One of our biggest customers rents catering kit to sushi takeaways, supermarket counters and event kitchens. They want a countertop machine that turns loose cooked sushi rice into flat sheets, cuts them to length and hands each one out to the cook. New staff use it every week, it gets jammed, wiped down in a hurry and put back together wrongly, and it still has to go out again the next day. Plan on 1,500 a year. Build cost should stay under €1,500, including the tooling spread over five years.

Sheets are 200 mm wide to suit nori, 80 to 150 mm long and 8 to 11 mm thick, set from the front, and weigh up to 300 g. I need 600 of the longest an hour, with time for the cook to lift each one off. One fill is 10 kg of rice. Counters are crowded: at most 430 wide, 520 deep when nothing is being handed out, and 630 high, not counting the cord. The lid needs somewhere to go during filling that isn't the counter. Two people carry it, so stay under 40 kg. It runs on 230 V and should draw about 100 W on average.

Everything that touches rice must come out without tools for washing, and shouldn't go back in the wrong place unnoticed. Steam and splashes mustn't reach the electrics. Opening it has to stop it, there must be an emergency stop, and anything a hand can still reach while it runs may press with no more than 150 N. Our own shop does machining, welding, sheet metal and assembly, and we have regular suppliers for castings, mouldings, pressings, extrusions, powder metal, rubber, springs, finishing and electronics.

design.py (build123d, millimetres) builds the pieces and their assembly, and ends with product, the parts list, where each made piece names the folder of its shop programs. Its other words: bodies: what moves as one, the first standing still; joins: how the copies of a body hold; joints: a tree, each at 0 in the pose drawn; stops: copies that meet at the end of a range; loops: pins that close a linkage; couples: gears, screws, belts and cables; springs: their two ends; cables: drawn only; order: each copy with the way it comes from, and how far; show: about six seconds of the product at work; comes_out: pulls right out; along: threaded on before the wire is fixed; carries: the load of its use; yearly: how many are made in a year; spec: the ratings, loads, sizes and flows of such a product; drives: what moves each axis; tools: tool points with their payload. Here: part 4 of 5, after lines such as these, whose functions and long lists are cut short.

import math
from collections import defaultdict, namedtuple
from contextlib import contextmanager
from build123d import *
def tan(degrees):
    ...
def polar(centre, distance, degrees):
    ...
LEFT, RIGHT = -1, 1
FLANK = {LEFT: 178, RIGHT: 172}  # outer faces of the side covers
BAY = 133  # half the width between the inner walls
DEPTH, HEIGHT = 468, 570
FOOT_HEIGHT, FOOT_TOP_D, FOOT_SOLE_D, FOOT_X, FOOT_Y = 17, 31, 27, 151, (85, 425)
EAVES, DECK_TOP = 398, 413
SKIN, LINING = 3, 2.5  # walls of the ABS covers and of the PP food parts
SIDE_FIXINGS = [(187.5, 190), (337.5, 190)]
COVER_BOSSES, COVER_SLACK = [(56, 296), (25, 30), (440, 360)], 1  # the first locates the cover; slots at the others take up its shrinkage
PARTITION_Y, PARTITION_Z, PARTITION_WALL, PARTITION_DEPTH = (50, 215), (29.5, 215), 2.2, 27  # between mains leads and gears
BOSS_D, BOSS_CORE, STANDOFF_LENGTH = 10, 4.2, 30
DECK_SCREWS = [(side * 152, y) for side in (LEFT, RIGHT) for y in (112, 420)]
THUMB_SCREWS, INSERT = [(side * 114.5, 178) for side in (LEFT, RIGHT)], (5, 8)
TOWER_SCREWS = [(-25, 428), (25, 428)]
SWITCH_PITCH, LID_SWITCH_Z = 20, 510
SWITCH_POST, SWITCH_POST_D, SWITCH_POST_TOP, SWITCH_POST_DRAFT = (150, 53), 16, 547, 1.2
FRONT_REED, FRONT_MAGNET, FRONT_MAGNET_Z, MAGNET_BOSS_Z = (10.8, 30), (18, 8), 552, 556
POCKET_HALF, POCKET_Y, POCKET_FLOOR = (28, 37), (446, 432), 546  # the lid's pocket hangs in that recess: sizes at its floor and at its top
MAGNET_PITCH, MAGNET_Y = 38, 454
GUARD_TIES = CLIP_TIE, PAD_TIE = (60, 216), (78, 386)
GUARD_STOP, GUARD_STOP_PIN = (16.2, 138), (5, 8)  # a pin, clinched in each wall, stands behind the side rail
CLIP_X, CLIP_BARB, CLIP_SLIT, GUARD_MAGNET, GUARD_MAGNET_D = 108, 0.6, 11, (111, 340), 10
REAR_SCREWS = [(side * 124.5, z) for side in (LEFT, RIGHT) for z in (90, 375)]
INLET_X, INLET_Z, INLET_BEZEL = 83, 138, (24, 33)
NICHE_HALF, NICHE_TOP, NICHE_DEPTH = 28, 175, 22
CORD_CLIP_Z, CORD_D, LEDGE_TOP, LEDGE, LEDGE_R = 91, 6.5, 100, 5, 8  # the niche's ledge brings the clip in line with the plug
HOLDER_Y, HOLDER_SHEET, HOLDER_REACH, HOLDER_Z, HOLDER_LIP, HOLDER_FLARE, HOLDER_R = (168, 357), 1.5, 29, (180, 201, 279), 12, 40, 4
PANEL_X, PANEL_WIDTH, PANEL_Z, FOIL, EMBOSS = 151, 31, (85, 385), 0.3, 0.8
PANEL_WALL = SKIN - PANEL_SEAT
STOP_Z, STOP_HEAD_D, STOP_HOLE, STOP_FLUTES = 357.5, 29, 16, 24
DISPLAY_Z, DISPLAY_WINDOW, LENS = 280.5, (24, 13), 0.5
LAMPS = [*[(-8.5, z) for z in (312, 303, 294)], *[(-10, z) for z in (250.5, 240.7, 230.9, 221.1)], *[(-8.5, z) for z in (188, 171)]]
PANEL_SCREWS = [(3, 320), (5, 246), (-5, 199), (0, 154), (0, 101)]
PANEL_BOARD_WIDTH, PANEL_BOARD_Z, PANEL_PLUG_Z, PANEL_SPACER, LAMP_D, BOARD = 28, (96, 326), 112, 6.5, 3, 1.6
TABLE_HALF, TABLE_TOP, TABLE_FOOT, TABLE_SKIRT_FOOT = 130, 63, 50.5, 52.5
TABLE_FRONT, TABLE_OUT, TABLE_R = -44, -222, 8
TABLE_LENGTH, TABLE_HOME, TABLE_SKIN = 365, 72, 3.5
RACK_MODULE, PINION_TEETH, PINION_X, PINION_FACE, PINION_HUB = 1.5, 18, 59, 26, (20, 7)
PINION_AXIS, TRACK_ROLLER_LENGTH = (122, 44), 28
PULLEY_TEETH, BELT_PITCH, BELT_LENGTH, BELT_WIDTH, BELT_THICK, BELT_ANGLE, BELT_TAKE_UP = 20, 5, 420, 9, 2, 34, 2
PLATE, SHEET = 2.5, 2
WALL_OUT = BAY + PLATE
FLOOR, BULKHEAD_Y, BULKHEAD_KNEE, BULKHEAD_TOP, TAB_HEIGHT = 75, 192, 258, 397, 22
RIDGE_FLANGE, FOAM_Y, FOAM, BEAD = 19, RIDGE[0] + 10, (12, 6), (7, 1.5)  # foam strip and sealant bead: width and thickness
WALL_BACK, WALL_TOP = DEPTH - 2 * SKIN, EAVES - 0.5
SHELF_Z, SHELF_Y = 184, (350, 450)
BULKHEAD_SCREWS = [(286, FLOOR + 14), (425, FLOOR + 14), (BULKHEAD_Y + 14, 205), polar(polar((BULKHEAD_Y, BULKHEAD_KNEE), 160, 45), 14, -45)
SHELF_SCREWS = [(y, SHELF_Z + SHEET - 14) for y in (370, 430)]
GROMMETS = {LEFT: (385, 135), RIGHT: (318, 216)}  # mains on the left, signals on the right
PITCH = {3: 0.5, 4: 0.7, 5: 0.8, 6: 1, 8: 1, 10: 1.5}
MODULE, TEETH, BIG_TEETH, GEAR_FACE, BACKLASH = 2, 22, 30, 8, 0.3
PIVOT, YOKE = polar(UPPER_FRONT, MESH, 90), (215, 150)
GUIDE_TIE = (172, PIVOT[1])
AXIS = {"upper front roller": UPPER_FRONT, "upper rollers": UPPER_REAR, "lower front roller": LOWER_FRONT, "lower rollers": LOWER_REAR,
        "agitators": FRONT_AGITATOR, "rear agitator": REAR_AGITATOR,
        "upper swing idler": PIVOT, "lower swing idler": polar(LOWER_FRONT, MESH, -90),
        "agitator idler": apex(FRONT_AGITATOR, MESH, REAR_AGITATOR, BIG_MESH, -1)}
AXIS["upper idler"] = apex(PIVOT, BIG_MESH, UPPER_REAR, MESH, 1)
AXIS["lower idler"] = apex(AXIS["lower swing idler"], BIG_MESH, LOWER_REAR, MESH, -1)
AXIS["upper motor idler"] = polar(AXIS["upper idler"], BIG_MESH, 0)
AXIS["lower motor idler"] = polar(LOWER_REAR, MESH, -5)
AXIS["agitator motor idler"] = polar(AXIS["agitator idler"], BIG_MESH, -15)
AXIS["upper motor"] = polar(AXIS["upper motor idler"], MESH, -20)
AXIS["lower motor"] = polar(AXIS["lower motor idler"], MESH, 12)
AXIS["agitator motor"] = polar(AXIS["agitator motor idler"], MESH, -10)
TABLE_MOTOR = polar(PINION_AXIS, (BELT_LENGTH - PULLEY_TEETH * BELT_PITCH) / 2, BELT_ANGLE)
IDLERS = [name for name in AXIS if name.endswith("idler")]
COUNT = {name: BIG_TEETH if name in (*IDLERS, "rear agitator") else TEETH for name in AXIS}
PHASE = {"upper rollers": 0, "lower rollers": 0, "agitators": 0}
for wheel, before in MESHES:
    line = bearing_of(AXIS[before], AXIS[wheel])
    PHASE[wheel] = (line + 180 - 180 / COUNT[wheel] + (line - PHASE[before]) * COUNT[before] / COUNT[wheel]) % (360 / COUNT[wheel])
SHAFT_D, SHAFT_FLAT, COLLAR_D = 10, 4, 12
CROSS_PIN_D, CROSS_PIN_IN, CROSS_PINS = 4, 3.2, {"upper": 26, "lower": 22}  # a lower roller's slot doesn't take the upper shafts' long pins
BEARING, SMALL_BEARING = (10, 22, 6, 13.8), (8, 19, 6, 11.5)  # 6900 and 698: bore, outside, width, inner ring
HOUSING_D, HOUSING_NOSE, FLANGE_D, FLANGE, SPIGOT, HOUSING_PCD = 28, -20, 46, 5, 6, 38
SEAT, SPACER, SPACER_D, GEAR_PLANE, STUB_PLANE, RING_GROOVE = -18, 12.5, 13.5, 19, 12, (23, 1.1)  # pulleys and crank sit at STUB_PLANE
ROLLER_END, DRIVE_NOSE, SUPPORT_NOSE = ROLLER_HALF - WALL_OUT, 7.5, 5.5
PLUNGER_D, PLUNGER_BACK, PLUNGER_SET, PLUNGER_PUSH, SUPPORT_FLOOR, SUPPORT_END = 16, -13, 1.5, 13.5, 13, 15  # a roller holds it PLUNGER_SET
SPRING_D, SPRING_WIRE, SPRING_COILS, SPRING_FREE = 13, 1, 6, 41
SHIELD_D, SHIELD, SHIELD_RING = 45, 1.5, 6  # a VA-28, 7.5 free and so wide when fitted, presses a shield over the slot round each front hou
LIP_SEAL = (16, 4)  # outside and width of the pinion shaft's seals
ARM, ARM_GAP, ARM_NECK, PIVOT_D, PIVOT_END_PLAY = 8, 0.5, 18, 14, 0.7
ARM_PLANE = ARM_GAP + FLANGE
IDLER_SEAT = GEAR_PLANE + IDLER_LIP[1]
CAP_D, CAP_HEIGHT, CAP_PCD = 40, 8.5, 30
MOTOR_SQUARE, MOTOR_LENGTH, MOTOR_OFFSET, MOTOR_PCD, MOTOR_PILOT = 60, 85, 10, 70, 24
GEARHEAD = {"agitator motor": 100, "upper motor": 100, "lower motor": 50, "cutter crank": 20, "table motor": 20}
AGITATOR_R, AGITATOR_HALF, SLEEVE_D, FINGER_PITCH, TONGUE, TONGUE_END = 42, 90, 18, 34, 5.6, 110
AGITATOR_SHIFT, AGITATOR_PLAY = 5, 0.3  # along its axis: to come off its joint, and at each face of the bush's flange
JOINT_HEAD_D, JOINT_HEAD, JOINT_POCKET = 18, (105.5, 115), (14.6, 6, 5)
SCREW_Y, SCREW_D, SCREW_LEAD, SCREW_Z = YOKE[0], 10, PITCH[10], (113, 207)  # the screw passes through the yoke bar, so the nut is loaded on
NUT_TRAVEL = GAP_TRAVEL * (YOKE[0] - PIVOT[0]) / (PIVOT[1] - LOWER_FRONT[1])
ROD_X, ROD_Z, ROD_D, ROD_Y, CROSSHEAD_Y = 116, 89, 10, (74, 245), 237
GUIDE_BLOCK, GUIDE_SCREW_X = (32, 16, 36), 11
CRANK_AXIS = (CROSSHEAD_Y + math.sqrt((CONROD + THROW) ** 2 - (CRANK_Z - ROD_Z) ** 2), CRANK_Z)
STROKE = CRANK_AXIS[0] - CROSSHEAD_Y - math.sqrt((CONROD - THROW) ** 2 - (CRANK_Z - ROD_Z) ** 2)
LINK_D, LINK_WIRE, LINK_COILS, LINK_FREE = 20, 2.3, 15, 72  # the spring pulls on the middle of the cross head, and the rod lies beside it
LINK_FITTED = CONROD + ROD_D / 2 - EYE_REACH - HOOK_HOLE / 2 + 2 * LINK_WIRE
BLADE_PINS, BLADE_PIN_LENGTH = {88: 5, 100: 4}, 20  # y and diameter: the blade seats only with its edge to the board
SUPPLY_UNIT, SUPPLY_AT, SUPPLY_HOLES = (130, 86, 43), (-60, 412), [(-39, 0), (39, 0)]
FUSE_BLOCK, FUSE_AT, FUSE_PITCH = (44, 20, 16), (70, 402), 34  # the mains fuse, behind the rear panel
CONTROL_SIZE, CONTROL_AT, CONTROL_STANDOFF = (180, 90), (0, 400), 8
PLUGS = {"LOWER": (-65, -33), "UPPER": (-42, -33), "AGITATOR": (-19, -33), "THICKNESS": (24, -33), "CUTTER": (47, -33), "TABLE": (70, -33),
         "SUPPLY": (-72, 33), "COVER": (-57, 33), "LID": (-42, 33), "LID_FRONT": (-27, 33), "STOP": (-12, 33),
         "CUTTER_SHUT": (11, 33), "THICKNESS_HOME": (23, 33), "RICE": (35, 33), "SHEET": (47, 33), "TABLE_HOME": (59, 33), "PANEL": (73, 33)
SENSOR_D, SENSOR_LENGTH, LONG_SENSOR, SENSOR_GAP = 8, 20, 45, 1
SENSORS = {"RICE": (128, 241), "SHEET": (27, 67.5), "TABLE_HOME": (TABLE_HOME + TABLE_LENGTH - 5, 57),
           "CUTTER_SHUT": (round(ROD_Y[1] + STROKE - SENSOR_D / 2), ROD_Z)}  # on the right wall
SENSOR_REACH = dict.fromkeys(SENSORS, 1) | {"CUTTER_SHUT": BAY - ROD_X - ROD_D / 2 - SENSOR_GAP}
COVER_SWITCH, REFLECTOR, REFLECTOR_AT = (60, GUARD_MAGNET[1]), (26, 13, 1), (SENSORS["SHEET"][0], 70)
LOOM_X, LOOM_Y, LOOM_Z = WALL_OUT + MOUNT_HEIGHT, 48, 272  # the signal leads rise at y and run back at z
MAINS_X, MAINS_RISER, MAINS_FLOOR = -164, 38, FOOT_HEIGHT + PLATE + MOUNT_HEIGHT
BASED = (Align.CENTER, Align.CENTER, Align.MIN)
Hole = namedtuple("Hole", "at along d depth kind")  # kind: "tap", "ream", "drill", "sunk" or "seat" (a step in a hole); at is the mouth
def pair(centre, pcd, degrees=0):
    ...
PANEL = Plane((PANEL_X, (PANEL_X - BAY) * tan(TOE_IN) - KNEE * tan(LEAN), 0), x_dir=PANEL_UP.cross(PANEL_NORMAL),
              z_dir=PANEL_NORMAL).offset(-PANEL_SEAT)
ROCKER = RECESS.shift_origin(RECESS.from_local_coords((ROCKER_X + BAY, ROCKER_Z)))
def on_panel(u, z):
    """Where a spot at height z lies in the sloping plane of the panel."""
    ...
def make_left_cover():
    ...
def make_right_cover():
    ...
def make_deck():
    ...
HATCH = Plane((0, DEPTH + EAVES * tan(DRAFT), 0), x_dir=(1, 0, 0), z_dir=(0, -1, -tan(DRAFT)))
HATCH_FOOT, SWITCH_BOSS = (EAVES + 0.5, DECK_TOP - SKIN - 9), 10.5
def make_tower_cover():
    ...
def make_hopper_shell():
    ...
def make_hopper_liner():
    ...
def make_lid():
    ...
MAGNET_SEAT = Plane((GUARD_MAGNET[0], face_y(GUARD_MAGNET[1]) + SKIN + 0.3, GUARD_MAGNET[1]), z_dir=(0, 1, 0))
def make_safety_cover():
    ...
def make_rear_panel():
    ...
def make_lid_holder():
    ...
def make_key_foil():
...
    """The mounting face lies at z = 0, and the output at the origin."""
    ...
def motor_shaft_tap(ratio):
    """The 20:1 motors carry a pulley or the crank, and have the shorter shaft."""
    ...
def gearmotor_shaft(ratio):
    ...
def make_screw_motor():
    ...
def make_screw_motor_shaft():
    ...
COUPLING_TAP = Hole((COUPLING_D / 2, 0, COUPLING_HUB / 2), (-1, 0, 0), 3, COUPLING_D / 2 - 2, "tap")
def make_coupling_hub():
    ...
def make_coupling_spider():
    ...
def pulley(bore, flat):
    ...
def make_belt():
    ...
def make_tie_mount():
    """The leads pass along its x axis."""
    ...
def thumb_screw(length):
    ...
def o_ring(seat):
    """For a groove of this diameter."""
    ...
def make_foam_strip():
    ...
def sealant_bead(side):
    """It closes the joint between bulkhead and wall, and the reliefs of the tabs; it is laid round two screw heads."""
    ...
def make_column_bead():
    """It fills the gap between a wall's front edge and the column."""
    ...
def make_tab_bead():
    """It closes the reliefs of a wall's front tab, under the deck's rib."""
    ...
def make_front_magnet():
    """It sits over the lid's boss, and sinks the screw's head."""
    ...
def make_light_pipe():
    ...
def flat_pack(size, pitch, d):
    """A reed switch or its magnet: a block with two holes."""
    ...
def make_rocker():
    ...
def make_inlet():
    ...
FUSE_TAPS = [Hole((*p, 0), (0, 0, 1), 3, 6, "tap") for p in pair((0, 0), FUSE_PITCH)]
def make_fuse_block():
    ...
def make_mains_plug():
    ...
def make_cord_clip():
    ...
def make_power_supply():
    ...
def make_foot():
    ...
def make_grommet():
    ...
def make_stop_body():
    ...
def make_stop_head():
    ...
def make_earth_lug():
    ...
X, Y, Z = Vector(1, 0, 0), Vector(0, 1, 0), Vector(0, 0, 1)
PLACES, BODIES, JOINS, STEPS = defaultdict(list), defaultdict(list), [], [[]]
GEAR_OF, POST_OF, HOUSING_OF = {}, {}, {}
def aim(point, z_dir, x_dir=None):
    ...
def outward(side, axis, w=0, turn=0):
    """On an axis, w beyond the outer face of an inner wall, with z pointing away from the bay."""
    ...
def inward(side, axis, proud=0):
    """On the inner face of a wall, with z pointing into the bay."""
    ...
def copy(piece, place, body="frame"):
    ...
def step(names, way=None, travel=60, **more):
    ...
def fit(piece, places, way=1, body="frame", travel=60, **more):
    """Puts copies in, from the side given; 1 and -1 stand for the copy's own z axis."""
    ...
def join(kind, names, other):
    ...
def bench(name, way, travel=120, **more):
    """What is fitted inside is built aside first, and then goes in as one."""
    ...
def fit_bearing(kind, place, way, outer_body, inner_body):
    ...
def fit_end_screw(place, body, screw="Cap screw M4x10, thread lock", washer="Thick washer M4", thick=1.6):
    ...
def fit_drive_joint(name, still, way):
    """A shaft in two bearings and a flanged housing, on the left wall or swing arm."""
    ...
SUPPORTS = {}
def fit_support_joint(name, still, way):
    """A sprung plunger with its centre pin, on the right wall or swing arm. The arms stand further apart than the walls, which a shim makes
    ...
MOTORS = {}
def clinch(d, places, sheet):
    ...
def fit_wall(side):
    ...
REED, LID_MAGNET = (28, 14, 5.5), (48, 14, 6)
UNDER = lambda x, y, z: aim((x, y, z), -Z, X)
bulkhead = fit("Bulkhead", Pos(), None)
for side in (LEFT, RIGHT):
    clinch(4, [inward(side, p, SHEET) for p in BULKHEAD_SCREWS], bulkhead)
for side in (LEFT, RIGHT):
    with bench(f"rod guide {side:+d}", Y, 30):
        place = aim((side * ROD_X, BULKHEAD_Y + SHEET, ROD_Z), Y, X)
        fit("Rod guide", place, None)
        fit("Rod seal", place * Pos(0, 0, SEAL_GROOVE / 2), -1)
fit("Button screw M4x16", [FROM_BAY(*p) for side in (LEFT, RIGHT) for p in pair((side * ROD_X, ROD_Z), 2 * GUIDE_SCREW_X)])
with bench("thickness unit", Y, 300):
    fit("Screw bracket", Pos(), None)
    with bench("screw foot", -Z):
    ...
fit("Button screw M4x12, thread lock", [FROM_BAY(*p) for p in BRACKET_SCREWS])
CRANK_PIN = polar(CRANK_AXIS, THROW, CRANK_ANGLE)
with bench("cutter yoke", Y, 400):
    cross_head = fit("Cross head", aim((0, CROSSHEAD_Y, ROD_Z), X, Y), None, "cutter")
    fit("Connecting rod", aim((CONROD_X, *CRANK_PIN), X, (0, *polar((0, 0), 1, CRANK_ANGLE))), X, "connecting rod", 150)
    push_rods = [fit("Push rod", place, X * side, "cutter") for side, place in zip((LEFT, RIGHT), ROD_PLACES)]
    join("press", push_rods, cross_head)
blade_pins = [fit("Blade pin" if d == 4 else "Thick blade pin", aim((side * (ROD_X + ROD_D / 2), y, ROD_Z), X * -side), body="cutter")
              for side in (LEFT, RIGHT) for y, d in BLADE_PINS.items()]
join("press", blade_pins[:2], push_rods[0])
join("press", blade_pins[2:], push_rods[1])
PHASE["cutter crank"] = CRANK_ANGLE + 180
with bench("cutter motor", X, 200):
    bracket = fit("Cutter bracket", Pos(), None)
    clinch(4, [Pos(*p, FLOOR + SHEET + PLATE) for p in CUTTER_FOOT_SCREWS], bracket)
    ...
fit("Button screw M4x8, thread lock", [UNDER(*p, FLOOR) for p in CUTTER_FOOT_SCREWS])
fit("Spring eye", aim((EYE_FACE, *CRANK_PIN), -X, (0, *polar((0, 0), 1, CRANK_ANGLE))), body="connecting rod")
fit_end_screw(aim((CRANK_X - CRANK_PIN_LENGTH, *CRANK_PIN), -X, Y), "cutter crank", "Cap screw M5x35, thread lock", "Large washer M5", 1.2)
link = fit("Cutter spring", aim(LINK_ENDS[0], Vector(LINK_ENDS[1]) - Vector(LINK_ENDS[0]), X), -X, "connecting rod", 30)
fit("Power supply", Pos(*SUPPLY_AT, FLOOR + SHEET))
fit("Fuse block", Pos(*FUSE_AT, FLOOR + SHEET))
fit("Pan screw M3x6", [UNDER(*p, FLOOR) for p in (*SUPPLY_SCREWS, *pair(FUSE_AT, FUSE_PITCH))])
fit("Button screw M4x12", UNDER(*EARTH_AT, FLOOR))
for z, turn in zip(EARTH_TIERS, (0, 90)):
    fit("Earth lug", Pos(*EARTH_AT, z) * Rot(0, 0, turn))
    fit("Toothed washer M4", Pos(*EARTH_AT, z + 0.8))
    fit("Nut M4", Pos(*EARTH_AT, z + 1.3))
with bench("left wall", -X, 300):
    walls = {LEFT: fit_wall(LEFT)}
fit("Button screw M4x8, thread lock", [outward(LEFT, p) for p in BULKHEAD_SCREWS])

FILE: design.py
with bench("board shelf", X, 300):
    shelf = fit("Board shelf", Pos(), None)
    for side in (LEFT, RIGHT):
        clinch(4, [inward(side, p, SHEET) for p in SHELF_SCREWS], shelf)
    join("press", fit("Board standoff", [Pos(*p, SHELF_Z) for p in BOARD_POSTS], -1), shelf)
    fit("Control board", Pos(*CONTROL_AT, SHELF_Z + CONTROL_STANDOFF))
    fit("Pan screw M3x6", [Pos(*p, SHELF_Z + CONTROL_STANDOFF + BOARD) for p in BOARD_POSTS])
fit("Button screw M4x8, thread lock", [outward(LEFT, p) for p in SHELF_SCREWS])
# The ties' spigots and the pivot shaft's journals stand in the left wall by themselves, and pilot the right one.
TIE_AXES, TIE_SCREW = [GUIDE_TIE, *GUARD_TIES], ("Button screw M5x12, thread lock", "Large washer M5", 1.2)
POST_OF[PIVOT] = fit("Pivot shaft", aim((0, *PIVOT), X, Y), travel=330)
guide_tie, clip_tie, _ = fit("Cross tie", [aim((0, *p), X, Y) for p in TIE_AXES], travel=300)
for p in TIE_AXES:
    fit_end_screw(outward(LEFT, p), "frame", *TIE_SCREW)
pinion_place = aim((0, *PINION_AXIS), X, Z)
# In use the table slides in and out at the front, and turns its pinions as it does
with bench("table drive", X, 350):
    pinion_shaft = fit("Pinion shaft", pinion_place, None, "pinions")
    fit("Track roller", pinion_place, body="pinions", travel=200)
    pinions = [fit("Pinion", aim((side * (PINION_X + PINION_FACE / 2), *PINION_AXIS), X * -side, Z), X * side, "pinions", 150) for side in (LEFT, RIGHT)]
    join("press", fit("Spring pin", [Pos(x, PINION_AXIS[0], PINION_AXIS[1] - 9) for x in (*PINION_PINS, 0)], body="pinions"), pinion_shaft)
    table = fit("Table", Pos(0, TABLE_FRONT, 0), Z, "table")
with bench("right wall", X, 300):
    walls[RIGHT] = fit_wall(RIGHT)
fit("Button screw M4x8, thread lock", [outward(RIGHT, p) for p in (*BULKHEAD_SCREWS, *SHELF_SCREWS)])
for p in TIE_AXES:
    fit_end_screw(outward(RIGHT, p), "frame", *TIE_SCREW)
for side, name in ((LEFT, "Left"), (RIGHT, "Right")):
    bead = fit(name + " sealant bead", Pos(), None, in_place="poured")
    JOINS.extend([bead, other, "glue"] for other in (bulkhead, walls[side]))
join("glue", fit("Foam strip", Pos(0, FOAM_Y, BULKHEAD_TOP)), bulkhead)
for side in (LEFT, RIGHT):
    join("press", fit("Lip seal", outward(side, PINION_AXIS, -LIP_SEAL[1])), walls[side])
    with bench(f"pinion bearing {side:+d}", X * side):
        cap = fit("Bearing cap", outward(side, PINION_AXIS), None)
        outer, inner = fit_bearing("Small bearing", outward(side, PINION_AXIS, 0.1), X * -side, "frame", "pinions")
        join("press", outer, cap)
    join("press", inner, pinion_shaft)
    fit("Button screw M4x14, thread lock", [outward(side, p, CAP_HEIGHT) for p in pair(PINION_AXIS, CAP_PCD)])

# ---- Swing arms with the front rollers' joints. They are set parallel, then clamped to the yoke bar, which ties them in torsion.
for side in (LEFT, RIGHT):
    with bench(f"swing arm {side:+d}", X * side):
        fit("Swing arm", aim((min(side * YOKE_HALF, side * (YOKE_HALF + ARM)), 0, 0), X, Y), None, "swing arms")
        for name in ("upper front roller", "lower front roller"):
            (fit_drive_joint if side == LEFT else fit_support_joint)(name, "swing arms", X * -side)
            fit("Button screw M4x12, thread lock", [outward(side, p, ARM_PLANE + ARM) for p in pair(AXIS[name], HOUSING_PCD, 90)], body="swing arms")
    fit_end_screw(outward(side, YOKE, ARM_PLANE + ARM), "swing arms", "Button screw M6x16, thread lock", "Large washer M6")
    fit("Pivot post", outward(side, PIVOT))
    for name in ("upper front roller", "lower front roller"):
        fit("Slot shield", inward(side, AXIS[name]), body="swing arms")
        join("press", fit("Shield V-ring", outward(side, AXIS[name], -PLATE - SHIELD - SHIELD_RING), -1, "swing arms"), HOUSING_OF[name, side])

# ---- Gear trains in the left cavity, table belt in the right one
for name, axis in AXIS.items():
    if name in IDLERS:
        with bench(name + " wheel", -X):
            GEAR_OF[name] = fit("Idler", outward(LEFT, axis, GEAR_PLANE, PHASE[name]), None, name)
            outer, inner = fit_bearing("Bearing", outward(LEFT, axis, IDLER_SEAT), -X, name, "frame")
            join("press", outer, GEAR_OF[name])
        join("press", inner, POST_OF[axis])
        fit_end_screw(outward(LEFT, axis, IDLER_SEAT + BEARING[2]), "frame")
    else:
        big, w = COUNT[name] == BIG_TEETH, GEAR_PLANE + ARM_GAP * ("front roller" in name)
        GEAR_OF[name] = fit("Agitator gear" if big else "Drive gear", outward(LEFT, axis, w, PHASE[name] * (not big)), body=name)
        fit_end_screw(outward(LEFT, axis, w + GEAR_FACE), name)
fit_end_screw(outward(RIGHT, PIVOT, IDLER_SEAT), "frame")
pulleys = [fit("Pinion pulley", outward(RIGHT, PINION_AXIS, PULLEY_PLANE, 90), body="pinions"),
           fit("Motor pulley", outward(RIGHT, TABLE_MOTOR, PULLEY_PLANE), body="table motor")]
fit_end_screw(outward(RIGHT, PINION_AXIS, PULLEY_PLANE + PULLEY_LENGTH), "pinions")
fit_end_screw(outward(RIGHT, TABLE_MOTOR, PULLEY_PLANE + PULLEY_LENGTH), "table motor", "Cap screw M4x16, thread lock")
# The endless belt goes on together with its flanged pulleys, and is tensioned in the motor's slots
belt = fit("Timing belt", outward(RIGHT, polar(PINION_AXIS, math.dist(PINION_AXIS, TABLE_MOTOR) / 2, BELT_ANGLE),
                                  PULLEY_PLANE + (PULLEY_LENGTH - BELT_WIDTH) / 2, BELT_ANGLE), None, in_place="wound")

# ---- Covers
panel = lambda u, z, proud=0: PANEL.location * Pos(*on_panel(u, z), proud)
BOARD_DEPTH = PANEL_WALL + PANEL_SPACER + BOARD


def fit_cover(side):
    cover = fit("Left cover" if side == LEFT else "Right cover", Pos(), None)
    join("press", fit("Insert M4", [inward(side, p, -PLATE) for p in COVER_BOSSES]), cover)  # set hot
    return cover


# The deck goes on before the sides, while its lid switch's lead can still be tied down the right wall.
with bench("deck", Z):
    deck = fit("Deck", Pos(), None)
    join("press", fit("Insert M4", [Pos(*p, DECK_TOP) for p in THUMB_SCREWS]), deck)  # set hot, so that the ABS flows round its knurl
    join("glue", fit("Front reed switch", Pos(*SWITCH_POST, SWITCH_POST_TOP - LINING - FRONT_REED[1]), -1, travel=170), deck)
    with bench("tower cover", -Z, 200):
        fit("Tower cover", Pos(), None)
        fit("Reed switch", HATCH.location * Pos(0, LID_SWITCH_Z, SWITCH_BOSS))
        fit("Tapping screw 2.9x13", [HATCH.location * Pos(*p, SWITCH_BOSS + REED[2]) for p in pair((0, LID_SWITCH_Z), SWITCH_PITCH)])
    fit("Tapping screw 2.9x9.5", [UNDER(*p, HATCH_FOOT[0] + 0.5) for p in TOWER_SCREWS])
fit("Pan screw M4x8", [Pos(*p, WALL_TOP + SKIN) for p in DECK_SCREWS])
for side in (LEFT, RIGHT):
    join("glue", fit("Tab bead", inward(side, (DECK_SCREWS[0][1], WALL_TOP - BEAD[0] / 2)), None, in_place="poured"), walls[side])
with bench("left cover", -X):
    cover = fit_cover(LEFT)
    join("snap", fit("Power rocker", ROCKER.location), cover)
with bench("right cover", X):
    cover = fit_cover(RIGHT)
    join("press", fit("Light pipe", [panel(*lamp) for lamp in LAMPS], None, path=[list(PANEL.z_dir * -12), [-60, 0, 0]]), cover)
    fit("Countersunk screw M3x16", [panel(*spot) for spot in PANEL_SCREWS])
    fit("Board spacer", [panel(*spot, -PANEL_WALL - PANEL_SPACER) for spot in PANEL_SCREWS], -1, travel=30)
    fit("Panel board", panel(0, 0, -BOARD_DEPTH), None, path=[list(PANEL.z_dir * -8), [-60, 0, 0]])
    fit("Lock nut M3", [panel(*spot, -BOARD_DEPTH) * Rot(180, 0, 0) for spot in PANEL_SCREWS], travel=30)
    with bench("key foil", PANEL.z_dir):
        foil = fit("Key foil", panel(0, 0), None)
        join("glue", fit("Display lens", panel(0, 0, -LENS), -1), foil)
        join("glue", [fit("Stop plate", panel(0, 0, FOIL)), fit("Warning label", panel(0, 0, FOIL))], foil)
    join("glue", foil, cover)
    step([copy(piece, panel(0, STOP_Z, 2 * FOIL)) for piece in ("Emergency stop", "Emergency stop head")], PANEL.z_dir, 80)
    fit("Stop nut", panel(0, STOP_Z, -PANEL_WALL - 5), -1)
for side in (LEFT, RIGHT):
    fit("Button screw M4x10", [inward(side, p) for p in COVER_BOSSES[:2]], None, path=[[-side * 25, 0, 0], [0, -150, 0]])
    fit("Button screw M4x10", inward(side, COVER_BOSSES[2]))
    join("glue", fit("Column bead", Pos(side * (BAY + PLATE / 2), 0, 0), None, in_place="poured"), walls[side])
fit("Lid holder", Pos(), -X)
fit("Pan screw M4x20", [aim((-FLANK[LEFT] - HOLDER_SHEET, *p), -X) for p in SIDE_FIXINGS])
fit("Pan screw M4x16", [aim((FLANK[RIGHT], *p), X) for p in SIDE_FIXINGS])
NICHE = lambda x, z, proud=0: aim((x, DEPTH - NICHE_DEPTH + proud, z), Y, -X)
with bench("rear panel", Y):
    rear = fit("Rear panel", Pos(), None)
    inlet = fit("Mains inlet", NICHE(INLET_X, INLET_Z))
    join("snap", inlet, rear)
    join("press", fit("Mains plug", NICHE(INLET_X, INLET_Z)), inlet)  # its contacts hold it, and a hand pulls it out
    fit("Cord clip", NICHE(INLET_X + 12, CORD_CLIP_Z, LEDGE) * Rot(0, 0, 180))
    fit("Tapping screw 2.9x9.5", NICHE(INLET_X + 12, CORD_CLIP_Z, LEDGE + 1.5))
fit("Pan screw M4x8", [aim((x, DEPTH - SKIN - 0.2, z), Y) for x, z in REAR_SCREWS])

# ---- Food parts
pushed = lambda *names: {part: [SUPPORTS[name].range[1], 0, 0] for name in names for part in SUPPORTS[name][-3:]}
board = fit("Cutting board", Pos(), None, path=[[0, 0, 19.3], [6.5, 0, 0], [0, -250, 0]], aside=pushed("lower front roller"))
JOINS.extend([board, f"Stand pin-{k}", "rests"] for k in (1, 2, 3, 4))
with bench("blade", None, path=[[0, 0, 8], [0, -200, 0]]):
    spine = fit("Blade spine", Pos(), None, "cutter")
    join("overmould", blade := fit("Blade", Pos(), Y, "cutter"), spine)  # moulded on, not slid on
JOINS.extend([blade, pin, "rests"] for pin in blade_pins)
fit("Blade keeper", Pos(), -Y, "cutter")
fit_end_screw(aim((-ROD_X, ROD_Y[0] - HOLDER_SHEET, ROD_Z), -Y), "cutter", "Thumb screw M4x8", "Wave washer M4", 0.5)
for name in ("lower rollers", "upper rollers", "lower front roller", "upper front roller"):
    # A roller is pushed against its plunger until it is off the drive pin, swung out on the centre pin's land, and drawn off it.
    which, place = name.split()[0], outward(LEFT, AXIS[name], -WALL_OUT + ARM_GAP * ("front" in name), PHASE[name])
    fit(which.title() + " roller", place, None, name, path=[[DRIVE_NOSE + 0.1, 0, 0], *[[0, 0, 10.5]] * (name == "lower rollers"), [0, -260, 0]],
        aside=pushed(name, which + " front roller"))
guide = fit("Rice guide", Pos(), None, path=[[0, 0, 136], [0, -250, 0]])
JOINS.extend([guide, bar, "rests"] for bar in (POST_OF[PIVOT], guide_tie))
with bench("supply hopper", Z, 250):
    pane = fit("Sensor pane", Pos(), None)
    join("overmould", fit("Supply hopper", Pos(), travel=30), pane)  # moulded on, not slid on
for name in ("agitators", "rear agitator"):
    # Each agitator is lowered into its slots, turned until its tongue meets the joint, and pushed home.
    with bench(name + " comb", None, path=[[AGITATOR_SHIFT, 0, 0], [0, 0, 200]]):
        core = fit("Agitator core", outward(LEFT, AXIS[name], -WALL_OUT), None, name)
        join("overmould", fit("Agitator comb", outward(LEFT, AXIS[name], -WALL_OUT), 1, name, 220), core)  # moulded on, not slid on
        fit("Agitator bush", aim((AGITATOR_HALF + AGITATOR_PLAY, *AXIS[name]), X, Y), travel=20)
fit("Agitator retainer", Pos(), travel=200)
fit("Thumb screw M4x12", [Pos(*p, RETAINER_SEAT + LINING) for p in THUMB_SCREWS])
with bench("safety cover", -Y):
    guard = fit("Safety cover", Pos(), None)
    join("glue", fit("Cover magnet", MAGNET_SEAT.location), guard)
join("snap", guard, clip_tie)
join("rests", shell := fit("Hopper shell", Pos(), travel=150), deck)
join("rests", liner := fit("Hopper liner", Pos(), travel=180), shell)
with bench("lid", Z):
    lid = fit("Lid", Pos(), None)
    fit("Lid magnet", Pos(0, MAGNET_Y, POCKET_FLOOR - LINING - LID_MAGNET[2]), -1)
    fit("Pan screw M3x8", [Pos(*p, POCKET_FLOOR) for p in pair((0, MAGNET_Y), MAGNET_PITCH)])
    fit("Front magnet", Pos(*SWITCH_POST, FRONT_MAGNET_Z), -1)
    fit("Tapping screw 2.9x9.5", UNDER(*SWITCH_POST, MAGNET_BOSS_Z - 1.2))
join("rests", lid, liner)

def cable(d, finish, *corners):
    """A lead along straight runs, with a bend of three diameters or more at each corner."""
    corners = [Vector(p) for p in corners]
    ways = [(b - a).normalized() for a, b in zip(corners, corners[1:])]
    points = [(corners[0], ways[0])]
    for corner, a, b in zip(corners[1:], ways, ways[1:]):
        lead = 3.2 * d * tan(a.get_angle(b) / 2)
        points += [(corner - a * lead, a), (corner + b * lead, b)]
    return {"d": d, "finish": finish, "through": [["frame", [round(v, 2) for v in p], [round(v, 3) for v in way]]
                                                  for p, way in [*points, (corners[-1], ways[-1])]]}


def to_plug(name, height):
    """The last run of a lead: over its plug on the control board, and down."""
    x, y = (a + b for a, b in zip(CONTROL_AT, PLUGS[name]))
    return (x, y, height), (x, y, SHELF_Z + CONTROL_STANDOFF + BOARD + 1)


def through_grommet(k, name, height, start):
    """From the height start in the right cavity, through the k-th place in the grommet, and over the board to a plug."""
    y, z = polar(GROMMETS[RIGHT], 5.6 * (k < 7), 360 / 7 * k)
    lane = 157 - math.copysign(0.9, start - z) * (z - GROMMETS[RIGHT][1])
    return (lane, y, start), (lane, y, z), (112, y, z), (112, y + 45, height), *to_plug(name, height)


def in_loom(k, y, z=None):
    """The k-th lead of the loom, from where it joins: the riser at z, or the run at y."""
    out, off = polar((0, 0), 4.3, 60 * k)
    joins = [(LOOM_X + out, y, LOOM_Z - off)] if z is None else [(LOOM_X + out, LOOM_Y + off, z), (LOOM_X + out, LOOM_Y + off, LOOM_Z - off)]
    return *joins, (LOOM_X + out, 275, LOOM_Z - off)


def from_below(way):
    """Up through the tie under the right grommet."""
    return [(LOOM_X, GROMMETS[RIGHT][0] + 2 * way, z) for z in (135, 168)]


def mains_run(way):
    """From the left grommet, along the wall's foot and up to the rocker; the cover's partition parts it from the gears."""
    x, y, z, low = MAINS_X + 2.7 * way, MAINS_RISER - 2.7 * way, MAINS_Z - 4 * way, FOOT_HEIGHT + PLATE + 3.5
    return [(x, MAINS_Y, z), (x, MAINS_Y, MAINS_FLOOR), (x, PARTITION_Y[1] + 32, MAINS_FLOOR), (x, PARTITION_Y[1] + 10, low), (x, y, low),
            (-LOOM_X, y, 62), (-LOOM_X, y, 110),
            ROCKER.from_local_coords((5 * way, -5 * way, -24))]


def threads(holes):
    return [{"male": False, "d": h.d, "pitch": PITCH[h.d], "from": list(h.at), "to": list(Vector(h.at) + Vector(h.along) * h.depth)}
            for h in holes if h.kind == "tap"]


def male(d, pitch, start, end):
    return {"male": True, "d": d, "pitch": pitch, "from": [0, 0, start], "to": [0, 0, end]}


def made(name, material, finish, holes=(), screwed=(), **more):
    listed = [*threads(holes), *screwed]
    return {name: {"folder": name.lower().replace(" ", "_"), "material": material, "finish": finish, **({"threads": listed} if listed else {}), **more}}


def lathe(name, material="stainless steel 303", finish="stainless steel", screwed=()):
    return made(name, material, finish, TURNED[name.lower()][1], screwed)


def bought(name, what, finish=None, material=None, grams=None, **more):
    return {name: {"bought": what, **{key: value for key, value in (("finish", finish), ("material", material), ("grams", grams)) if value}, **more}}


HEADS = {"Button": "ISO7380", "Cap": "ISO4762", "Pan": "ISO7045", "Countersunk": "ISO10642", "Tapping": "TAPPING"}
# Standard, diameter and length of each kind of screw, as its name gives them
SCREWS = {name: (HEADS[words[0]], *map(float, words[2].strip("M,").split("x")))
          for name in PLACES if (words := name.split())[0] in HEADS and words[1] == "screw"}
SPRING_FITTED = SUPPORT_FLOOR - PLUNGER_BACK


def make_cutter_spring():
    return ring(LINK_D - 2 * LINK_WIRE, LINK_D, LINK_FITTED)


def make_plunger_spring():
    return ring(SPRING_D - 2 * SPRING_WIRE, SPRING_D, SPRING_FITTED)


def copies(piece, shape):
    return [shape.moved(place) for place in PLACES[piece]]


def screws(piece):
    return copies(piece, screw(*SCREWS[piece]))


if __name__ == "__main__":
    assembly = Compound(children=[
        *copies("Left cover", make_left_cover()),  # Left cover
        *copies("Right cover", make_right_cover()),  # Right cover
        *copies("Deck", make_deck()),  # Deck
        *copies("Tower cover", make_tower_cover()),  # Tower cover
        *copies("Rear panel", make_rear_panel()),  # Rear panel
        *copies("Hopper shell", make_hopper_shell()),  # Hopper shell
        *copies("Hopper liner", make_hopper_liner()),  # Hopper liner
        *copies("Lid", make_lid()),  # Lid
        *copies("Safety cover", make_safety_cover()),  # Safety cover
        *copies("Lid holder", make_lid_holder()),  # Lid holder
        *copies("Key foil", make_key_foil()),  # Key foil
        *copies("Stop plate", make_stop_plate()),  # Stop plate
        *copies("Warning label", make_warning_label()),  # Warning label
        *copies("Display lens", make_display_lens()),  # Display lens
        *copies("Panel board", make_panel_board()),  # Panel board
        *copies("Control board", make_control_board()),  # Control board
        *copies("Table", make_table()),  # Table
        *copies("Table rail", make_table_rail()),  # Table rail
        *copies("Front rail", make_front_rail()),  # Front rail
        *copies("Supply hopper", make_supply_hopper()),  # Supply hopper
        *copies("Sensor pane", make_sensor_pane()),  # Sensor pane
        *copies("Agitator retainer", make_agitator_retainer()),  # Agitator retainer
        *copies("Agitator comb", make_agitator_comb()),  # Agitator comb
        *copies("Agitator core", make_agitator_core()),  # Agitator core
        *copies("Agitator bush", make_agitator_bush()),  # Agitator bush
        *copies("Upper roller", make_upper_roller()),  # Upper roller
        *copies("Lower roller", make_lower_roller()),  # Lower roller
        *copies("Rice guide", make_rice_guide()),  # Rice guide
        *copies("Blade", make_blade()),  # Blade
        *copies("Blade spine", make_blade_spine()),  # Blade spine
        *copies("Cutting board", make_cutting_board()),  # Cutting board
        *copies("Blade keeper", make_blade_keeper()),  # Blade keeper
        *copies("Left wall", make_left_wall()),  # Left wall
        *copies("Right wall", make_right_wall()),  # Right wall
        *copies("Bulkhead", make_bulkhead()),  # Bulkhead
        *copies("Board shelf", make_board_shelf()),  # Board shelf
        *copies("Screw bracket", make_screw_bracket()),  # Screw bracket
        *copies("Cutter bracket", make_cutter_bracket()),  # Cutter bracket
        *copies("Swing arm", make_swing_arm()),  # Swing arm
        *copies("Connecting rod", make_connecting_rod()),  # Connecting rod
        *copies("Drive housing", make_drive_housing()),  # Drive housing
        *copies("Support housing", make_support_housing()),  # Support housing
        *copies("Slot shield", make_slot_shield()),  # Slot shield
        *copies("Roller shaft", make_roller_shaft()),  # Roller shaft
        *copies("Agitator shaft", make_agitator_shaft()),  # Agitator shaft
        *copies("Plunger", make_plunger()),  # Plunger
        *copies("Plunger spring", make_plunger_spring()),  # Plunger spring
        *copies("Centre pin", make_centre_pin()),  # Centre pin
        *copies("Spacer", make_spacer()),  # Spacer
        *copies("Idler post", make_idler_post()),  # Idler post
        *copies("Crank pin", make_crank_pin()),  # Crank pin
        *copies("Spring eye", make_spring_eye()),  # Spring eye
        *copies("Cutter spring", make_cutter_spring()),  # Cutter spring
        *copies("Pivot post", make_pivot_post()),  # Pivot post
        *copies("Pivot shaft", make_pivot_shaft()),  # Pivot shaft
        *copies("Bearing cap", make_bearing_cap()),  # Bearing cap
        *copies("Cross tie", make_cross_tie()),  # Cross tie
        *copies("Yoke bar", make_yoke_bar()),  # Yoke bar
        *copies("Pinion shaft", make_pinion_shaft()),  # Pinion shaft
        *copies("Pinion", make_pinion()),  # Pinion
        *copies("Track roller", make_track_roller()),  # Track roller
        *copies("Thickness screw", make_thickness_screw()),  # Thickness screw
        *copies("Thickness nut", make_thickness_nut()),  # Thickness nut
        *copies("Push rod", make_push_rod()),  # Push rod
        *copies("Rod guide", make_rod_guide()),  # Rod guide
        *copies("Cross head", make_cross_head()),  # Cross head
        *copies("Crank", make_crank()),  # Crank
        *copies("Stand pin", make_stand_pin()),  # Stand pin
        *copies("Drive gear", make_drive_gear()),  # Drive gear
        *copies("Agitator gear", make_agitator_gear()),  # Agitator gear
        *copies("Idler", make_idler()),  # Idler
        *copies("Gear motor 100", make_gearmotor()),  # Gear motor 100
        *copies("Motor shaft 100", gearmotor_shaft(100)),  # Motor shaft 100
        *copies("Gear motor 50", make_gearmotor()),  # Gear motor 50
        *copies("Motor shaft 50", gearmotor_shaft(50)),  # Motor shaft 50
        *copies("Gear motor 20", make_gearmotor()),  # Gear motor 20
        *copies("Motor shaft 20", gearmotor_shaft(20)),  # Motor shaft 20
        *copies("Screw motor", make_screw_motor()),  # Screw motor
        *copies("Screw motor shaft", make_screw_motor_shaft()),  # Screw motor shaft
        *copies("Coupling hub", make_coupling_hub()),  # Coupling hub
        *copies("Coupling spider", make_coupling_spider()),  # Coupling spider
        *copies("Power supply", make_power_supply()),  # Power supply
        *copies("Mains plug", make_mains_plug()),  # Mains plug
        *copies("Cord clip", make_cord_clip()),  # Cord clip
        *copies("Earth lug", make_earth_lug()),  # Earth lug
        *copies("Mains inlet", make_inlet()),  # Mains inlet
        *copies("Fuse block", make_fuse_block()),  # Fuse block
        *copies("Power rocker", make_rocker()),  # Power rocker
        *copies("Timing belt", make_belt()),  # Timing belt
        *copies("Standoff M4x30", hexagon(7, STANDOFF_LENGTH, 4)),  # Standoff M4x30
        *copies("Tie mount", make_tie_mount()),  # Tie mount
        *copies("Thumb screw M4x12", thumb_screw(12)),  # Thumb screw M4x12
        *copies("Thumb screw M4x8", thumb_screw(8)),  # Thumb screw M4x8
        *copies("Stop pin", revolved(stepped([GUARD_STOP_PIN], 0))),  # Stop pin
        *copies("Insert M4", ring(4, *INSERT, -INSERT[1])),  # Insert M4
        *copies("Pinion pulley", pulley(SMALL_BEARING[0], PINION_FLAT)),  # Pinion pulley
        *copies("Motor pulley", pulley(SHAFT_D, SHAFT_FLAT)),  # Motor pulley
        *copies("Bearing outer ring", ring(BEARING[3] + 0.4, BEARING[1], BEARING[2])),  # Bearing outer ring
        *copies("Bearing inner ring", ring(BEARING[0], BEARING[3], BEARING[2])),  # Bearing inner ring
        *copies("Small bearing outer ring", ring(SMALL_BEARING[3] + 0.4, SMALL_BEARING[1], SMALL_BEARING[2])),  # Small bearing outer ring
        *copies("Small bearing inner ring", ring(SMALL_BEARING[0], SMALL_BEARING[3], SMALL_BEARING[2])),  # Small bearing inner ring
        *copies("Bore circlip", open_ring(18.6, RING_GROOVE[0], 1, 5)),  # Bore circlip
        *copies("V-ring", v_ring(COLLAR_D)),  # V-ring
        *copies("Large V-ring", v_ring(JOINT_HEAD_D)),  # Large V-ring
        *copies("Shield V-ring", v_ring(HOUSING_D, SHIELD_RING)),  # Shield V-ring
        *copies("Lip seal", make_lip_seal()),  # Lip seal
        *copies("Plunger seal", o_ring(2 * SEAL_R)),  # Plunger seal
        *copies("Rod seal", o_ring(WIPER_SEAT.d)),  # Rod seal
        *copies("Foam strip", make_foam_strip()),  # Foam strip
        *copies("Left sealant bead", sealant_bead(LEFT)),  # Left sealant bead
        *copies("Right sealant bead", sealant_bead(RIGHT)),  # Right sealant bead
        *copies("Column bead", make_column_bead()),  # Column bead
        *copies("Tab bead", make_tab_bead()),  # Tab bead
        *copies("Cross pin", revolved(stepped([(CROSS_PIN_D, CROSS_PINS["lower"])], 0))),  # Cross pin
        *copies("Long cross pin", revolved(stepped([(CROSS_PIN_D, CROSS_PINS["upper"])], 0))),  # Long cross pin
        *copies("Blade pin", revolved(stepped([(4, BLADE_PIN_LENGTH)], 0))),  # Blade pin
        *copies("Thick blade pin", revolved(stepped([(5, BLADE_PIN_LENGTH)], 0))),  # Thick blade pin
        *copies("Spring pin", ring(1.8, 3, 18)),  # Spring pin
        *copies("E-clip", open_ring(5, 11, 0.7, 4.1)),  # E-clip
        *copies("Foot", make_foot()),  # Foot
        *copies("Grommet", make_grommet()),  # Grommet
        *copies("Emergency stop", make_stop_body()),  # Emergency stop
        *copies("Emergency stop head", make_stop_head()),  # Emergency stop head
        *copies("Stop nut", ring(STOP_HOLE, 21, 5)),  # Stop nut
        *copies("Light sensor", revolved(stepped([(SENSOR_D, SENSOR_LENGTH)], 0))),  # Light sensor
        *copies("Diffuse sensor", revolved(stepped([(SENSOR_D, SENSOR_LENGTH)], 0))),  # Diffuse sensor
        *copies("Proximity switch", revolved(stepped([(SENSOR_D, SENSOR_LENGTH)], 0))),  # Proximity switch
        *copies("Long proximity switch", revolved(stepped([(SENSOR_D, LONG_SENSOR)], 0))),  # Long proximity switch
        *copies("Reed switch", flat_pack(REED, SWITCH_PITCH, 3.2)),  # Reed switch
        *copies("Lid magnet", flat_pack(LID_MAGNET, MAGNET_PITCH, 3)),  # Lid magnet
        *copies("Front reed switch", revolved(stepped([FRONT_REED], 0))),  # Front reed switch
        *copies("Front magnet", make_front_magnet()),  # Front magnet
        *copies("Cover magnet", revolved(stepped([(GUARD_MAGNET_D, GUARD_MAGNET_D)], 0, 0.2))),  # Cover magnet
        *copies("Reflector", Box(*REFLECTOR, align=BASED)),  # Reflector
        *copies("Light pipe", make_light_pipe()),  # Light pipe
        *copies("Board spacer", ring(3.2, 6, PANEL_SPACER)),  # Board spacer
        *copies("Board standoff", ring(3, STANDOFF_D, CONTROL_STANDOFF)),  # Board standoff
        *copies("Clinch nut M3", clinch_nut(3)),  # Clinch nut M3
        *copies("Clinch nut M4", clinch_nut(4)),  # Clinch nut M4
        *copies("Clinch nut M6", clinch_nut(6)),  # Clinch nut M6
        *copies("Lock nut M3", hexagon(5.5, 4, 3)),  # Lock nut M3
        *copies("Nut M4", hexagon(7, 3.2, 4)),  # Nut M4
        *copies("Lock nut M5", lock_nut_m5()),  # Lock nut M5
        *copies("Thin nut M8x1", hexagon(13, 4, 8)),  # Thin nut M8x1
        *copies("Thick washer M4", ring(4.3, 12, 1.6)),  # Thick washer M4
        *copies("Toothed washer M4", ring(4.3, 8, 0.5)),  # Toothed washer M4
        *copies("Wave washer M4", ring(4.3, 9, 0.5)),  # Wave washer M4
        *copies("Spring shim", ring(7, SPRING_D, 2 * ARM_GAP)),  # Spring shim
        *copies("Large washer M5", ring(5.3, 15, 1.2)),  # Large washer M5
        *copies("Large washer M6", ring(6.4, 18, 1.6)),  # Large washer M6
        *copies("Set screw M3x4, thread lock", revolved(stepped([(3, 0)], -4))),  # Set screw M3x4, thread lock
        *copies("Set screw M4x10, thread lock", revolved(stepped([(4, 0)], -10))),  # Set screw M4x10, thread lock
        *screws("Button screw M4x8, thread lock"),  # Button screw M4x8, thread lock
        *screws("Button screw M4x12"),  # Button screw M4x12
        *screws("Button screw M4x12, thread lock"),  # Button screw M4x12, thread lock
        *screws("Button screw M4x14, thread lock"),  # Button screw M4x14, thread lock
        *screws("Button screw M4x16"),  # Button screw M4x16
        *screws("Button screw M5x12, thread lock"),  # Button screw M5x12, thread lock
        *screws("Button screw M6x16, thread lock"),  # Button screw M6x16, thread lock
        *screws("Cap screw M4x10, thread lock"),  # Cap screw M4x10, thread lock
        *screws("Cap screw M4x16, thread lock"),  # Cap screw M4x16, thread lock
        *screws("Cap screw M5x35, thread lock"),  # Cap screw M5x35, thread lock
        *screws("Cap screw M6x16, thread lock"),  # Cap screw M6x16, thread lock
        *screws("Pan screw M3x6"),  # Pan screw M3x6
        *screws("Pan screw M3x8"),  # Pan screw M3x8
        *screws("Pan screw M3x10"),  # Pan screw M3x10
        *screws("Pan screw M4x8"),  # Pan screw M4x8
        *screws("Pan screw M4x16"),  # Pan screw M4x16
        *screws("Pan screw M4x20"),  # Pan screw M4x20
        *screws("Countersunk screw M3x16"),  # Countersunk screw M3x16
        *screws("Countersunk screw M4x12, thread lock"),  # Countersunk screw M4x12, thread lock
        *screws("Tapping screw 2.9x9.5"),  # Tapping screw 2.9x9.5
        *screws("Tapping screw 2.9x13"),  # Tapping screw 2.9x13
        *screws("Button screw M4x10"),  # Button screw M4x10
    ])

NAVY, BLUE, STEEL, BLACK = "#16273d plastic", "#0a5ed2 plastic", "stainless steel", "black plastic"
SHEET_STEEL, ACETAL = "stainless steel 304", "acetal (POM)"
GEAR_MOTORS = {ratio: f"brushless DC gear motor 24 V 20 W, {ratio}:1, 60 mm flange, with Hall encoder and driver with torque limit input"
               for ratio in GEARHEAD.values()}
SCREW_MOTOR = "planetary gear motor 28 mm, brushless 24 V 6 W, 51:1, with Hall encoder and driver with torque limit input"
STOP = "emergency stop button 16 mm, head 29 mm, 2 NC contacts 24 V 3 A"
SEALANT = "food-grade silicone sealant"
COUPLING = "flexible jaw coupling 14 x 22, bores 6, spider 98 Shore A, 2 N m"
lead_of = lambda axis, x, turn: (x, *polar(polar(axis, MOTOR_OFFSET, 0), (MOTOR_SQUARE - 3) / 2, turn))
sensor_tail = lambda name, lane: [(x, *SENSORS[name]) for x in (BAY - SENSOR_REACH[name] + SENSOR_LENGTH, lane)]
hinge = lambda name, axis, on="frame", **more: {"name": name, "type": "hinge", "on": on, "moves": name, "at": [0, *axis], "axis": [1, 0, 0], **more}
drive = lambda joint, motor, rated, peak, speed: {"joint": joint, "by": MOTORS[motor], "rated": rated, "peak": peak, "speed": speed, "brake": False}
PINION_MM = math.radians(RACK_MODULE * PINION_TEETH / 2)
INLET_BACK, TERMINALS = DEPTH - NICHE_DEPTH - 34, (SUPPLY_AT[0] + SUPPLY_UNIT[0] / 2 - 7, FLOOR + SHEET + SUPPLY_UNIT[2] / 2)
(MAINS_Y, MAINS_Z), FUSE_TOP = GROMMETS[LEFT], FLOOR + SHEET + FUSE_BLOCK[2]

product = {
    "name": "Sushi rice sheet machine",
    "yearly": 1500,
    "pieces": {
        **made("Left cover", "ABS V0", NAVY), **made("Right cover", "ABS", NAVY), **made("Deck", "ABS", NAVY), **made("Tower cover", "ABS", NAVY),
        **made("Rear panel", "ABS V0", NAVY), **made("Hopper shell", "ABS", NAVY), **made("Hopper liner", "PP", BLUE), **made("Lid", "PP", "#232e42 plastic"),
        **made("Safety cover", "ABS", "#222f42 plastic"), **made("Lid holder", SHEET_STEEL, STEEL),
        **made("Key foil", "PET", "#12304a plastic"), **made("Stop plate", "PET", "#e8d20c plastic"), **made("Warning label", "PET", "#e8d20c plastic"),
        **made("Display lens", "acrylic", "#b0506e plastic"),
        **made("Panel board", "FR4", "green plastic"), **made("Control board", "FR4", "green plastic"),
        **made("Table", ACETAL, BLUE), **made("Table rail", "HDPE", BLACK), **made("Front rail", "HDPE", BLACK),
        **made("Supply hopper", "PP", BLUE), **made("Agitator retainer", "PP", BLUE), **made("Agitator comb", ACETAL, "white plastic"),
        **made("Agitator core", SHEET_STEEL, STEEL), **made("Agitator bush", ACETAL, BLUE), **made("Sensor pane", "copolyester", "clear"),
        **made("Upper roller", ACETAL, "white plastic"), **made("Lower roller", ACETAL, "white plastic"), **made("Rice guide", "PP", BLUE),
        **made("Slot shield", "PP", "white plastic"), **made("Blade spine", SHEET_STEEL, STEEL),
        **made("Blade", ACETAL, BLUE), **made("Cutting board", ACETAL, BLUE), **made("Blade keeper", SHEET_STEEL, STEEL),
        **made("Left wall", SHEET_STEEL, STEEL), **made("Right wall", SHEET_STEEL, STEEL, wall_drilling(RIGHT)),
        **made("Bulkhead", SHEET_STEEL, STEEL),
        **made("Board shelf", SHEET_STEEL, STEEL), **made("Screw bracket", "aluminium 6061-T6", "aluminium", BRACKET_HOLES),
        **made("Cutter bracket", SHEET_STEEL, STEEL),
        **made("Swing arm", SHEET_STEEL, STEEL), **made("Connecting rod", ACETAL, "white plastic"),

        **lathe("Drive housing"), **lathe("Support housing"), **lathe("Roller shaft", SHEET_STEEL), **lathe("Agitator shaft", SHEET_STEEL),
        **lathe("Plunger", ACETAL, BLUE), **lathe("Centre pin", SHEET_STEEL), **lathe("Spacer"), **made("Spring eye", ACETAL, "white plastic"),
        **lathe("Idler post", "brass C360", "brass"), **lathe("Crank pin", "brass C360", "brass"), **lathe("Pivot post", "brass C360", "brass"),
        **lathe("Bearing cap", "aluminium 6061-T6", "aluminium"),
        **lathe("Cross tie", SHEET_STEEL), **lathe("Pivot shaft", SHEET_STEEL), **lathe("Yoke bar", "aluminium 6061-T6", "aluminium"),
        **lathe("Pinion shaft"), **lathe("Pinion"), **lathe("Track roller"), **lathe("Thickness screw", screwed=[male(SCREW_D, SCREW_LEAD, *SCREW_THREAD)]),
        **lathe("Push rod", SHEET_STEEL), **lathe("Cross head"), **lathe("Crank"),
        **lathe("Stand pin", screwed=[male(5, PITCH[5], PIN_RELIEF[1] - PLATE, STAND_PIN_END)]),
        **made("Drive gear", "sintered steel", "blackened steel"), **made("Agitator gear", "sintered steel", "blackened steel"),
        **made("Idler", "sintered steel", "blackened steel"),
        **made("Thickness nut", ACETAL, "white plastic", NUT_THREADS), **made("Rod guide", ACETAL, "white plastic", GUIDE_HOLES),
        **made("Plunger spring", SHEET_STEEL, STEEL), **made("Cutter spring", SHEET_STEEL, STEEL),
        **{name: entry for ratio, what in GEAR_MOTORS.items()
           for name, entry in (bought(f"Gear motor {ratio}", what, "aluminium", "aluminium", 975, threads=threads(MOTOR_TAPS))
           | bought(f"Motor shaft {ratio}", what, "steel", "steel", 24, threads=threads([motor_shaft_tap(ratio)]))).items()},
        **bought("Screw motor", SCREW_MOTOR, "steel", "steel", 170), **bought("Screw motor shaft", SCREW_MOTOR, "steel", "steel", 6),
        **bought("Coupling hub", COUPLING, "aluminium", "aluminium", 3, threads=threads([COUPLING_TAP])),
        **bought("Coupling spider", COUPLING, "red plastic", "TPU", 0.6),
        **bought("Bearing outer ring", "BEARING 6900"), **bought("Bearing inner ring", "BEARING 6900"), **bought("Small bearing outer ring", "BEARING 698"),
        **bought("Small bearing inner ring", "BEARING 698"),
        **bought("Bore circlip", "internal circlip DIN 472 22x1, stainless", STEEL, "stainless steel", 1, flexible=True),
        **bought("V-ring", "V-ring seal VA-12", "black rubber", "rubber NBR", 0.5),
        **bought("Large V-ring", "V-ring seal VA-18", "black rubber", "rubber NBR", 0.8),
        **bought("Shield V-ring", "V-ring seal VA-28", "black rubber", "rubber NBR", 2),
        **bought("Lip seal", "rotary shaft seal 10 x 16 x 4, rubber-covered, without spring", "black rubber", "rubber NBR", 1),
        **bought("Plunger seal", "ORING 15.5x1.5"), **bought("Rod seal", "ORING 9.5x1.5"),
        **bought("Foam strip", "self-adhesive closed-cell EPDM foam strip 12 x 6", "black rubber", "foam", 3),
        **bought("Left sealant bead", SEALANT, "#d8dde2 rubber", "silicone", 4), **bought("Right sealant bead", SEALANT, "#d8dde2 rubber", "silicone", 4),
        **bought("Column bead", SEALANT, "#d8dde2 rubber", "silicone", 0.7), **bought("Tab bead", SEALANT, "#d8dde2 rubber", "silicone", 0.8),
        **bought("Cross pin", "grooved pin ISO 8742 4x22, stainless", STEEL, "stainless steel", 2.2),
        **bought("Long cross pin", "grooved pin ISO 8742 4x26, stainless", STEEL, "stainless steel", 2.6),
        **bought("Blade pin", "grooved pin ISO 8745 4x20, stainless", STEEL, "stainless steel", 2),
        **bought("Thick blade pin", "grooved pin ISO 8745 5x20, stainless", STEEL, "stainless steel", 3),
        **bought("Spring pin", "spring pin ISO 8752 3x18, stainless", STEEL, "stainless steel", 0.6),
        **bought("E-clip", "DIN6799 5"),
        **bought("Pinion pulley", "timing pulley HTD 5M, 20 teeth, for a 9 mm belt, D bore 8", "aluminium", "aluminium", 28),
        **bought("Motor pulley", "timing pulley HTD 5M, 20 teeth, for a 9 mm belt, D bore 10", "aluminium", "aluminium", 27),
        **bought("Timing belt", f"timing belt HTD {BELT_LENGTH}-5M-9", "black rubber", "rubber CR", 14),
        **bought("Foot", "rubber foot 31 x 17 with steel washer, for M6", "black rubber", "rubber NBR", 14),
        **bought("Grommet", "rubber grommet for a 22 mm hole, bore 17", "black rubber", "rubber CR", 3),
        **bought("Power supply", "switching power supply 230 V to 24 V 10.5 A 250 W, enclosed, without fan", "aluminium", "aluminium", 470,
                 threads=threads([Hole((*p, 0), (0, 0, 1), 3, 5, "tap") for p in SUPPLY_HOLES])),
        **bought("Mains inlet", "mains inlet IEC 60320 C14 with filter, 250 V 3 A, snap-in", BLACK, "PA6-GF30 V0", 40),
        **bought("Fuse block", "finger-safe mains terminal block, two poles, with fuse 5 x 20 T2A 250 V in the live one", BLACK, "PA6 V0", 18,
                 threads=threads(FUSE_TAPS)),
        **bought("Mains plug", "mains cord with angled IEC 60320 C13 plug, 250 V 10 A", BLACK, "PVC", 30),
        **bought("Cord clip", "nylon P-clip for a 6.5 mm cord", BLACK, "PA6", 1),
        **bought("Earth lug", "ring terminal M4 for the earth wire", "tin", "copper", 1),
        **bought("Power rocker", "rocker switch, two poles, 250 V 6 A, snap-in", "#26282c plastic", "PA6", 9),
        **bought("Emergency stop", STOP, BLACK, "PA6", 22, threads=[male(STOP_HOLE, 1, -1, -12)]),
        **bought("Emergency stop head", STOP, "#d9453f plastic", "PA6", 8),
        **bought("Stop nut", "panel nut M16x1", BLACK, "PA6", 2, threads=[{"male": False, "d": STOP_HOLE, "pitch": 1, "from": [0, 0, 0], "to": [0, 0, 5]}]),
        **bought("Light sensor", "retro-reflective photoelectric sensor M8x1, range 1 m, 24 V NPN", STEEL, "stainless steel", 8,
                 threads=[male(SENSOR_D, 1, 0, SENSOR_LENGTH)]),
        **bought("Diffuse sensor", "diffuse photoelectric sensor M8x1 with background suppression, range 1 to 60 mm, 24 V NPN", STEEL, "stainless steel", 8,
                 threads=[male(SENSOR_D, 1, 0, SENSOR_LENGTH)]),
        **bought("Proximity switch", "inductive proximity sensor M8x1, range 3 mm, 24 V NPN", STEEL, "stainless steel", 8,
                 threads=[male(SENSOR_D, 1, 0, SENSOR_LENGTH)]),
        **bought("Long proximity switch", "inductive proximity sensor M8x1 x 45, factor 1, 24 V NPN", STEEL, "stainless steel", 14,
                 threads=[male(SENSOR_D, 1, 0, LONG_SENSOR)]),
        **bought("Reed switch", "magnetic safety reed switch, 2 NO contacts 24 V 0.5 A", BLACK, "PA6", 5), **bought("Cover magnet", "MAGNET 10x10"),
        **bought("Front reed switch", "cylindrical magnetic safety reed switch, 2 NO contacts 24 V 0.5 A", BLACK, "PA6", 5),
        **bought("Front magnet", "sealed ring actuator magnet for the reed switch, on within 10 mm, off beyond 18", BLACK, "PA6", 7),
        **bought("Lid magnet", "sealed neodymium actuator magnet for the reed switch, on within 23 mm, off beyond 30", BLACK, "PA6", 14,
                 threads=threads([Hole((*p, LID_MAGNET[2]), (0, 0, -1), 3, LID_MAGNET[2], "tap") for p in pair((0, 0), MAGNET_PITCH)])),
        **bought("Reflector", "self-adhesive prism reflector 26 x 13", "#d8dde2 plastic", "acrylic", 1),
        **bought("Light pipe", "light pipe 3 mm with collar and crush ribs", "white plastic", "PC", 0.1),
        **bought("Board spacer", "nylon spacer 6 x 3.2 x 6.5", "white plastic", "PA6", 0.2), **bought("Board standoff", "STANDOFF M3x8"),
        **bought("Standoff M4x30", "hexagon standoff M4 x 30, female at both ends, stainless", STEEL, "stainless steel", 8,
                 threads=threads([end_tap(0, 1, 4), end_tap(STANDOFF_LENGTH, -1, 4)])),
        **bought("Tie mount", "self-adhesive cable tie mount 20 x 20 with releasable tie", "white plastic", "PA6", 2),
        **bought("Thumb screw M4x12", "knurled thumb screw DIN 653 M4x12, stainless", STEEL, "stainless steel", 7, threads=[male(4, PITCH[4], 0, -12)]),
        **bought("Thumb screw M4x8", "knurled thumb screw DIN 653 M4x8, stainless", STEEL, "stainless steel", 6.5, threads=[male(4, PITCH[4], 0, -8)]),
        **bought("Stop pin", "self-clinching flush pin 5 x 8, hardened stainless", STEEL, "stainless steel", 1.3),
        **bought("Insert M4", "INSERT M4x8"),
        # The clinch nuts are of the hardened stainless kind that goes into 304 sheet.
        **bought("Clinch nut M3", "CLINCH M3", STEEL), **bought("Clinch nut M4", "CLINCH M4", STEEL), **bought("Clinch nut M6", "CLINCH M6", STEEL),
        **bought("Lock nut M3", "ISO10511 M3"), **bought("Nut M4", "ISO4032 M4", STEEL), **bought("Lock nut M5", "ISO7040 M5", STEEL),
        **bought("Thin nut M8x1", "ISO4035 M8x1"), **bought("Wave washer M4", "DIN137 M4", STEEL),
        **bought("Spring shim", "shim ring DIN 988 7x13x1, stainless", STEEL, "stainless steel", 0.7),
        **bought("Large washer M6", "large washer ISO 7093 M6", STEEL, "stainless steel", 2.8),
        **bought("Thick washer M4", "thick washer DIN 7349 M4", STEEL, "stainless steel", 1.2),
        **bought("Toothed washer M4", "toothed lock washer DIN 6798 A M4", STEEL, "stainless steel", 0.1),
        **bought("Large washer M5", "large washer ISO 7093 M5", STEEL, "stainless steel", 1.5),
        **bought("Set screw M3x4, thread lock", "ISO4026 M3x4"), **bought("Set screw M4x10, thread lock", "ISO4026 M4x10"),
        **{name: {"bought": f"{kind} {'' if kind == 'TAPPING' else 'M'}{d:g}x{length:g}", "finish": STEEL} for name, (kind, d, length) in SCREWS.items()},
    },
    "bodies": dict(BODIES),
    "joins": JOINS,
    "joints": [
        {"name": "table", "type": "slide", "on": "frame", "moves": "table", "at": [0, PINION_AXIS[0], TABLE_FOOT], "axis": [0, -1, 0],
         "range": [TABLE_FRONT - TABLE_HOME, TABLE_FRONT - TABLE_OUT], "comes_out": True},
        hinge("pinions", PINION_AXIS), hinge("table motor", TABLE_MOTOR),
        {"name": "thickness", "type": "slide", "on": "frame", "moves": "thickness", "at": [0, SCREW_Y, YOKE[1]], "axis": [0, 0, -1],
         "range": [-round(NUT_TRAVEL, 2), round(NUT_TRAVEL, 2)]},
        {"name": "thickness screw", "type": "hinge", "on": "frame", "moves": "thickness screw", "at": [0, SCREW_Y, YOKE[1]], "axis": [0, 0, 1]},
        hinge("swing arms", PIVOT),
        *[hinge(name, axis, "swing arms" if "front roller" in name else "frame") for name, axis in AXIS.items()],
        hinge("cutter crank", CRANK_AXIS), hinge("connecting rod", CRANK_PIN, "cutter crank"),
        {"name": "cutter", "type": "slide", "on": "frame", "moves": "cutter", "at": [0, BULKHEAD_Y + GUIDE_BLOCK[2] / 2, ROD_Z], "axis": [0, 1, 0],
         "range": [-0.05, round(STROKE + 0.01, 2)]},
        *[{"name": s.joint, "type": "slide", "on": s.on, "moves": s.joint, "at": [s.x, *AXIS[name]], "axis": [1, 0, 0], "range": s.range}
          for name, s in SUPPORTS.items()],
    ],
    "stops": [*[{"joint": s.joint, "at": at, "between": [part, s.housing]} for s in SUPPORTS.values() for at, part in zip(s.range, (s.clip, s.plunger))],
              {"joint": "cutter", "at": round(STROKE + 0.01, 2), "between": [blade, board]}],
